Subject: Screw-cap vial for light-sensitive samples

Hello,

Our laboratories store liquid samples that daylight spoils. We need an amber glass screw-cap vial, 2,000,000 a year, at no more than 0.25 euro each with its cap.

A sample is up to 12.5 ml, mostly water, sometimes with ethanol. Some are frozen at -20 °C, and the ice must not reach the neck. The glass should stop most light below 450 nm, but staff must still see the level. A straight tool 10 mm across has to reach the floor.

The vials go into racks with round holes of 22.5 mm, and into freezer boxes with cells 24 mm square and 72 mm high under the lid. Empty and capped, a vial should weigh no more than 14 g and stay standing on a cart tilted by 10°.

Neck and cap must both follow GPI 18-400, because our sites mix caps and vials. That means one right-hand start, a pitch of 3.175 mm, 17.7 mm over the neck's thread and 15.5 mm at its root, 18.1 mm at the root of the cap's thread, and 9.05 mm from the rim to the highest allowed shoulder.

Our capping heads close at 0.9 N m. A gloved hand must be able to open the vial with no more than 0.6 N m and in no more than two turns. It must not leak when it lies on its side, and nothing may drop out of the cap when that is put down.

Vials are wiped with ethanol and bleach, and steamed at 121 °C for 20 minutes with the cap half a turn loose.

Regards,
Laboratory supplies

# The design

**What the sample asks of the glass**

Water grows by about 9% as it freezes, so 12.5 ml becomes 12.5 × 1.09 = 13.6 ml of ice. With a tenth in hand, the room below the neck should be 15 ml. At 121 °C water grows by only about 6%, so freezing decides.

The other cases are:

- 900 N mm on the cap at closing, and about half of that at opening
- the clamping load that this torque makes between cap and rim
- steam on every piece, wipes of ethanol and bleach on the outside, and ethanol in some samples
- a 10° tilt with the vial empty, when its weight sits highest

**Fitting 15 ml into the rack and the box**

The neck's standard fixes the top 9 mm. What remains open is the body's diameter, its wall and how it is made.

| Choice | Alternative | Why it loses |
|---|---|---|
| 21 mm tube | 19 mm tube, at the full 72 mm capped height | Holds about 13.8 ml, only 0.2 ml more than the ice |
| 21 mm tube | 22 mm tube | Leaves 0.25 mm a side in the rack hole, against 0.75 mm |
| 0.8 mm wall | 1.2 mm wall | Adds about 1.35 cm³ of glass, or 3.2 g, and breaks the 14 g limit |
| Formed from tube | Blow-moulded glass with a wall of about 1.5 mm | About 17 g in the same outline |
| Flat liner on the rim | Plug seal in the bore | 18-400 necks from other sources need not share our bore |
| Pressed-in disc | Seal moulded into the cap as a second shot | Needs a costlier two-shot mould and press, against the price aim |

The 21 mm body is 19.4 mm inside. Between the floor and the foot of the neck it holds 15.0 ml, and 16.1 ml to the brim. The open vial is 61.6 mm high and the capped one 65 mm.

The base is 0.8 mm thick and pushed up by 0.3 mm, so the vial stands on a ring and cannot rock on a bulge. The heel radius is only 1.5 mm, which keeps the ring's outer edge 18 mm across. The centre of mass, empty and capped, is about 38 mm up, so the vial tips at arctan(9/38) = 13°.

**A mouth wide enough for the tool and thick enough to seal**

The thread's root leaves 15.5 mm at the rim. A 12 mm bore passes the 10 mm tool and leaves a wall of 1.75 mm. With both edges rounded to 0.5 mm, the rim keeps a flat 0.75 mm wide. A 13 mm bore would leave only 0.25 mm.

The top 0.9 mm of the neck is a plain lip, so the thread rollers stay off the sealing face. The thread has 1.5 turns. With the cap half a turn loose in steam, a full turn still holds it, and the liner stands 3.175/2 - 0.3 = 1.3 mm off the rim to let vapour out.

Neck and cap threads are drawn plain at 17.9 mm, midway between the standard's 17.7 and 18.1 mm.

**The liner is seal, stop and spring**

The liner is a silicone disc, 16 mm across and 1.5 mm thick, with a bonded PTFE face of 0.13 mm towards the sample. The rim squeezes it by 0.3 mm, a fifth of its thickness, which takes up small flaws in fire-formed glass. That takes 0.3/3.175 of a turn, or 34°.

The clamping load is estimated at 175 N. Over the rim's 75.6 mm², rounded edges included, this averages 2.3 MPa.

Nothing else may stop the cap first. The skirt ends 8.6 mm below the rim, 0.45 mm above the standard's shoulder level, and the ledge inside the cap stays at least 0.3 mm above the glass thread. Cap height follows: 2.2 mm of roof, 1.5 mm of liner less 0.3 mm of squeeze, and 8.6 mm of skirt make 12 mm.

The thread's lead angle is arctan(3.175/(π × 16.6)) = 3.5°. Friction of about 0.3 holds up to 17°, so the squeezed liner cannot unwind the cap.

**Holding the liner without glue**

The pocket under the roof is 15.7 mm across, 0.3 mm tighter than the disc, and a 45° ledge leads the disc in. This saves a gluing station and keeps adhesive away from the sample.

The pocket is 1.2 mm deep and begins level with the rim of the closed vial, so the disc's lowest 0.3 mm stands free. A pocket as deep as the disc would pass the rim's rounded edge at about 0.17 mm, and the threads allow 0.2 mm of sideways play: a cap hard over to one side could touch the glass and pinch the liner. The shallower pocket leaves about 0.3 mm when centred and 0.14 mm when hard over.

**A cap that gloves can turn**

At closing, two finger pads each carry 900/21.2 = 42 N along the cap's side; at opening about 21 N. The side has 88 ribs between flutes 0.2 mm deep at the foot. They run along the mould's pull, so they need no slides. A smooth band, 21.7 mm across, rounds off the mouth and carries the parting line.

The thread is about 1 mm deep a side, too much to pull off a solid core without damage, so the core unscrews. Eight notches in the mouth's face stop the cap from turning with it. The pocket lies within the thread's crests, so the core comes out freely.

**Pieces and how 2,000,000 a year are made**

| Piece | Material | Process | What it asks of the shape |
|---|---|---|---|
| Vial | Amber glass (Type I borosilicate) | Tube formed in the flame, thread rolled against a plug, then annealed | Round about one axis, body left at tube size, rounded corners |
| Cap | PP, medical grade | Injection moulding, hot tip in the middle of the roof, unscrewing core | 0.5° of draft, ribs along the pull, notches at the mouth |
| Liner | Silicone, PTFE-faced | Punched from laminated strip | A plain disc of stock thickness |

Polypropylene is chosen over polyethylene because it keeps its shape at 121 °C. The amber colour is in the glass itself, so bleach and ethanol cannot wipe it off. Tube and laminated strip are bought in; there are no bought finished parts.

**Order of assembly**

1. The liner is pressed into the cap through its mouth, PTFE face outwards.
2. The vial is held by its body.
3. The lined cap is lowered onto the neck and screwed down to 900 N mm.

**Check against the brief**

| Target | Verdict |
|---|---|
| 12.5 ml, ice below the neck | Met by volume: 13.6 ml of ice in 15.0 ml. Whether glass and cap survive -20 °C is to be tested |
| Light below 450 nm, level visible | To be tested on formed glass |
| 10 mm tool to the floor | Met, 12 mm bore |
| 22.5 mm rack hole | Met, 21 mm body |
| 24 mm cell, 72 mm high | Met, 21.7 mm over the band and 65 mm high |
| 14 g | Met, about 12 g |
| Stands at 10° | Met, tips at about 13° |
| GPI 18-400, neck and cap | Drawn to it; thread gauges to confirm |
| Closes at 0.9 N m | To be tested; the 0.3 mm squeeze at this torque is an estimate |
| Opens at 0.6 N m or less | To be tested; about 0.45 N m expected |
| Free within two turns | Met, 1.5 turns |
| No leak on its side | To be tested, also with the cap hard over to one side |
| Liner stays in the cap | To be tested; 0.3 mm press fit |
| Ethanol, bleach, steam at 121 °C | Materials chosen for it; to be tested |
| 0.25 euro | Not costed. Stock tube, a punched disc and no glue serve it |
| 2,000,000 a year | Processes chosen for it; capacity to be confirmed |

**Weak spots accepted**

- The 0.8 mm wall dislikes a hard pinch between two pads. Robots should hold it in padded V-jaws or a collet.
- A vial filled to 15 ml must not be frozen: its ice would need 16.4 ml, more than the brim holds, and the glass can burst and cut someone. A label on every box of vials must therefore give 12.5 ml as the most to freeze; it isn't in the model yet and has to be drawn up before release.
- Too much torque sets the liner for good or strips the cap.

design.py (build123d, millimetres) builds the pieces and their assembly, and ends with product, the parts list, where each made piece names the folder of its shop programs. Its other words: bodies: what moves as one, the first standing still; joins: how the copies of a body hold; joints: a tree, each at 0 in the pose drawn; holds_by: the pair that keeps a setting, or hand, or load; stops: copies that meet at the end of a range; order: each copy with the way it comes from, and how far; show: about six seconds of the product at work; comes_out: pulls right out; yearly: how many are made in a year; spec: the ratings, loads, sizes and flows of such a product; lead: screwed in along its way.

FILE: design.py
"""Amber glass screw-cap vial, 15 ml, with a lined polypropylene cap."""
from math import cos, radians, tan

from build123d import *


HEIGHT = 65  # capped

# Vial: it holds 15 ml to the foot of the neck and 16 ml to the brim
BODY_D = 21
WALL = 0.8
HEEL_R = 1.5
SHOULDER_R = 3.5
SHOULDER_SLOPE = 25
DISH_D = 16  # concave base, which leaves a ring to stand on
DISH_H = 0.3
DISH_R = 40

# Neck finish GPI 18-400, one start, right hand
THREAD_D = 17.9  # neck (17.7) and cap (18.1) plain at the size between the two
ROOT_D = 15.5
PITCH = 3.175
TURNS = 1.5
NECK_H = 9.05  # rim to shoulder
LIP_H = 0.9  # plain lip, which keeps the thread clear of the sealing face
FLANK_H = 0.6
BORE_D = 12
EDGE_R = 0.5  # fire-rounded edges

# Cap
CAP_D = 21.2  # over the ribs, at their foot
CAP_H = 12
TOP_R = 1.5
BAND_D = 21.7
BAND_H = 1.6
BAND_R = 0.6
DRAFT = 0.5
RIBS = 88
FLUTE_DEPTH = 0.2  # of the right-angled flute between two ribs
FLUTE_FLANK = 0.5  # runs out past the ribs' crests
FLUTE_DRAFT = 0.75  # along its root, which gives each flank half a degree
ROOF = 2.2
ROOF_R = 0.3  # inside corner
MOUTH_D = 18.2  # clears the neck's thread
LEAD_IN = 0.5
POCKET_D = 15.7  # grips the liner; within the thread's crests, so that the core unscrews freely
LEDGE_SLOPE = 45  # leads the liner into its pocket, which begins level with the rim
LEDGE_R = 0.3
RUN_OUT_R = 0.8  # from the end of the thread into the ledge
NOTCHES = 8  # in the mouth's face; they hold the cap while the core unscrews
NOTCH_D = 20.2  # over their ends
NOTCH_W = 1.5
NOTCH_H = 0.5

# Liner: silicone with a bonded PTFE face toward the sample
LINER_D = 16
LINER_T = 1.5  # with its face
FACING_T = 0.13
SQUEEZE = 0.3  # by the rim, at the closing torque

# Heights from the bench
CAP_Z = HEIGHT - CAP_H
LINER_Z = HEIGHT - ROOF - LINER_T
RIM_Z = LINER_Z + SQUEEZE
SHOULDER_Z = RIM_Z - NECK_H
THREAD_TOP = RIM_Z - LIP_H - FLANK_H
THREAD_FOOT = THREAD_TOP - TURNS * PITCH
LEDGE_Z = RIM_Z - (THREAD_D - POCKET_D) / 2 * tan(radians(LEDGE_SLOPE))

UP = (Align.CENTER, Align.CENTER, Align.MIN)


def on_shoulder(r, depth=0):
    """The point at radius r on the shoulder's cone, or a depth below its face."""
    slope = radians(SHOULDER_SLOPE)
    return r, SHOULDER_Z - (r - ROOT_D / 2) * tan(slope) - depth / cos(slope)


# Half sections of the glass, from the base up: radius, height, corner radius
OUTSIDE = [
    (0, DISH_H, 0), (DISH_D / 4, DISH_H, DISH_R), (DISH_D / 2, 0, HEEL_R), (BODY_D / 2, 0, HEEL_R),  # base
    (*on_shoulder(BODY_D / 2), SHOULDER_R), (*on_shoulder(ROOT_D / 2), WALL),  # shoulder
    (ROOT_D / 2, THREAD_FOOT - FLANK_H, EDGE_R), (THREAD_D / 2, THREAD_FOOT, EDGE_R),  # thread
    (THREAD_D / 2, THREAD_TOP, EDGE_R), (ROOT_D / 2, RIM_Z - LIP_H, EDGE_R),
    (ROOT_D / 2, RIM_Z, EDGE_R), (BORE_D / 2, RIM_Z, EDGE_R),  # rim
]
INSIDE = [
    (0, DISH_H + WALL, 0), (DISH_D / 4, DISH_H + WALL, DISH_R), (DISH_D / 2, WALL, HEEL_R), (BODY_D / 2 - WALL, WALL, WALL),  # floor
    (*on_shoulder(BODY_D / 2 - WALL, WALL), SHOULDER_R - WALL), (*on_shoulder(BORE_D / 2, WALL), 2 * WALL),  # shoulder
]


def make_vial():
    corners = OUTSIDE + INSIDE[::-1]
    with BuildPart() as vial:
        with BuildSketch(Plane.XZ):
            with BuildLine():
                wall = FilletPolyline([c[:2] for c in corners], radius=[c[2] for c in corners[1:-1]])
                Line(wall @ 1, wall @ 0)
            make_face()
        revolve(axis=Axis.Z)
    return vial.part


def make_cap():
    skirt_h = CAP_H - BAND_R
    seat = CAP_H - ROOF
    with BuildPart() as cap:
        # Skirt and roof
        with Locations((0, 0, BAND_R)):
            Cone(CAP_D / 2, CAP_D / 2 - skirt_h * tan(radians(DRAFT)), skirt_h, align=UP)
        fillet(cap.edges().sort_by(Axis.Z)[-1], TOP_R)
        # Grip ribs, between flutes that run out in the rounded edge
        with PolarLocations(CAP_D / 2 - FLUTE_DEPTH, RIBS), Locations(Rot(0, -FLUTE_DRAFT, 0)):
            Box(FLUTE_FLANK, FLUTE_FLANK, CAP_H, rotation=(0, 0, -45), align=Align.MIN, mode=Mode.SUBTRACT)
        # Smooth band round the mouth
        with BuildSketch(Plane.XZ) as band:
            Rectangle(BAND_D / 2, BAND_H, align=Align.MIN)
            fillet(band.vertices().group_by(Axis.X)[-1], BAND_R)
        revolve(axis=Axis.Z)
        # Mouth, GPI 18-400 thread, ledge and liner pocket
        with BuildSketch(Plane.XZ) as room:
            Polygon((0, 0), (MOUTH_D / 2 + LEAD_IN, 0), (MOUTH_D / 2, LEAD_IN), (THREAD_D / 2, THREAD_FOOT - CAP_Z),
                    (THREAD_D / 2, LEDGE_Z - CAP_Z), (POCKET_D / 2, RIM_Z - CAP_Z), (POCKET_D / 2, seat), (0, seat), align=None)
            fillet(room.vertices().group_by(Axis.Y)[-3], RUN_OUT_R)
            fillet(room.vertices().group_by(Axis.Y)[-2], LEDGE_R)
            fillet(room.vertices().group_by(Axis.Y)[-1].sort_by(Axis.X)[-1], ROOF_R)
        revolve(axis=Axis.Z, mode=Mode.SUBTRACT)
        # Notches in the mouth's face
        with PolarLocations(NOTCH_D / 2, NOTCHES):
            Box(NOTCH_D - MOUTH_D, NOTCH_W, NOTCH_H, align=(Align.MAX, Align.CENTER, Align.MIN), mode=Mode.SUBTRACT)
    return cap.part


def make_liner():
    with BuildPart() as liner:
        with BuildSketch():
            Circle(LINER_D / 2)
        extrude(amount=LINER_T)
    return liner.part


if __name__ == "__main__":
    assembly = Compound(children=[
        Location((0, 0, 0)) * make_vial(),  # Vial-1
        Location((0, 0, CAP_Z)) * make_cap(),  # Cap-1
        Location((0, 0, LINER_Z)) * make_liner(),  # Liner-1
    ])

THREAD = {"d": THREAD_D, "pitch": PITCH}
NECK_THREAD = {"male": True, **THREAD, "from": [0, 0, THREAD_TOP], "to": [0, 0, THREAD_FOOT]}
# The cap's thread goes to the top of its bore and runs out in the ledge
CAP_THREAD = {"male": False, **THREAD, "from": [0, 0, THREAD_FOOT - CAP_Z], "to": [0, 0, THREAD_TOP - CAP_Z]}

# Degrees from tight: the liner leaves the rim, the thread lets go, the cap is clear above the neck
SEAL = round(360 * SQUEEZE / PITCH)
FREE = 360 * TURNS
CLEAR = 360 * 4

# Torques on the cap in N mm, and weights in N
CLOSING = 900
OPENING = CLOSING / 2
RUNNING = 8  # on the slack thread
WEIGHT = 0.12  # empty
CAP_WEIGHT = 0.02  # with its liner

BY_THE_RIBS = {"grip": "Cap-1", "at": [CAP_D / 2, 0, CAP_Z + CAP_H / 2], "hold": "Vial-1"}
SEAL_AND_THREAD = [["Liner-1", "Vial-1"], ["Cap-1", "Vial-1"]]

product = {
    "name": "Amber glass screw-cap vial, 15 ml",
    "yearly": 2000000,
    "pieces": {
        "Vial": {"folder": "vial", "material": "amber glass", "finish": "amber glass", "threads": [NECK_THREAD]},
        "Cap": {"folder": "cap", "material": "PP medical", "finish": "white plastic", "threads": [CAP_THREAD]},
        "Liner": {"folder": "liner", "material": "silicone", "finish": "white rubber"},
    },
    "bodies": {"vial": ["Vial-1"], "cap": ["Cap-1", "Liner-1"]},
    "joins": [["Liner-1", "Cap-1", "press"]],
    # The thread lets go at FREE; from there to CLEAR the cap lifts straight off and need not turn
    "joints": [{"name": "unscrew", "type": "screw", "on": "vial", "moves": "cap", "at": [0, 0, RIM_Z], "axis": [0, 0, 1],
                "pitch": PITCH, "range": [0, CLEAR], "comes_out": True, "holds_by": ["Liner-1", "Vial-1"]}],
    # The stop is soft: the hand's torque sets how far the liner is squeezed
    "stops": [{"joint": "unscrew", "at": 0, "between": ["Liner-1", "Vial-1"]}],
    "order": [
        {"put": ["Vial-1"]},
        {"group": "lined cap", "steps": [{"put": ["Cap-1"]}, {"put": ["Liner-1"], "from": [0, 0, -1], "travel": CAP_H}]},
        # Lowered straight onto the thread, and screwed only for the last turns
        {"put": ["@lined cap"], "from": [0, 0, 1], "travel": CAP_H, "lead": PITCH, "at": [0, 0, RIM_Z]},
    ],
    "show": [{"move": {"unscrew": FREE}, "seconds": 1.8}, {"move": {"unscrew": CLEAR}, "seconds": 1.2},
             {"move": {"unscrew": FREE}, "seconds": 1.2}, {"move": {"unscrew": 0}, "seconds": 1.8}],
    "spec": {
        "size": [BAND_D, BAND_D, HEIGHT], "grams": 12,
        "mates": [["Vial-1", "18-400 neck"], ["Cap-1", "18-400 cap"]],
        # In the autoclave the cap is half a turn loose; a sample that freezes fills 85% of the vial at most
        "wetted": ["Vial-1", "Liner-1"], "meets": ["water", "ethanol", "bleach", "autoclave"], "range_c": [-20, 121],
        "acts": [
            {"act": "lift", "mate": "bench", "grip": "Vial-1", "at": [BODY_D / 2, 0, HEIGHT / 2], "by": ["weight"],
             "curve": [[0, WEIGHT], [HEIGHT, WEIGHT]], "source": "worked"},
            {"act": "screw cap open", "joint": "unscrew", **BY_THE_RIBS, "from": 0, "to": FREE, "by": SEAL_AND_THREAD,
             "curve": [[0, OPENING], [SEAL / 2, 0.4 * OPENING], [SEAL, RUNNING], [FREE, RUNNING]], "source": "half the closing torque"},
            # Off its thread the cap goes straight up and down, in mm and N
            {"act": "take cap off", "mate": "18-400 neck", **BY_THE_RIBS, "by": ["weight"],
             "curve": [[0, CAP_WEIGHT], [CAP_H, CAP_WEIGHT]], "source": "worked"},
            {"act": "set cap on", "mate": "18-400 neck", **BY_THE_RIBS, "by": ["weight"],
             "curve": [[CAP_H, -CAP_WEIGHT], [0, -CAP_WEIGHT]], "source": "worked"},
            {"act": "screw cap close", "joint": "unscrew", **BY_THE_RIBS, "from": FREE, "to": 0, "by": SEAL_AND_THREAD,
             "curve": [[FREE, RUNNING], [SEAL, RUNNING], [SEAL / 2, 0.4 * CLOSING], [0, CLOSING]], "source": "makers' torque guide for 18 mm caps"},
        ],
    },
}
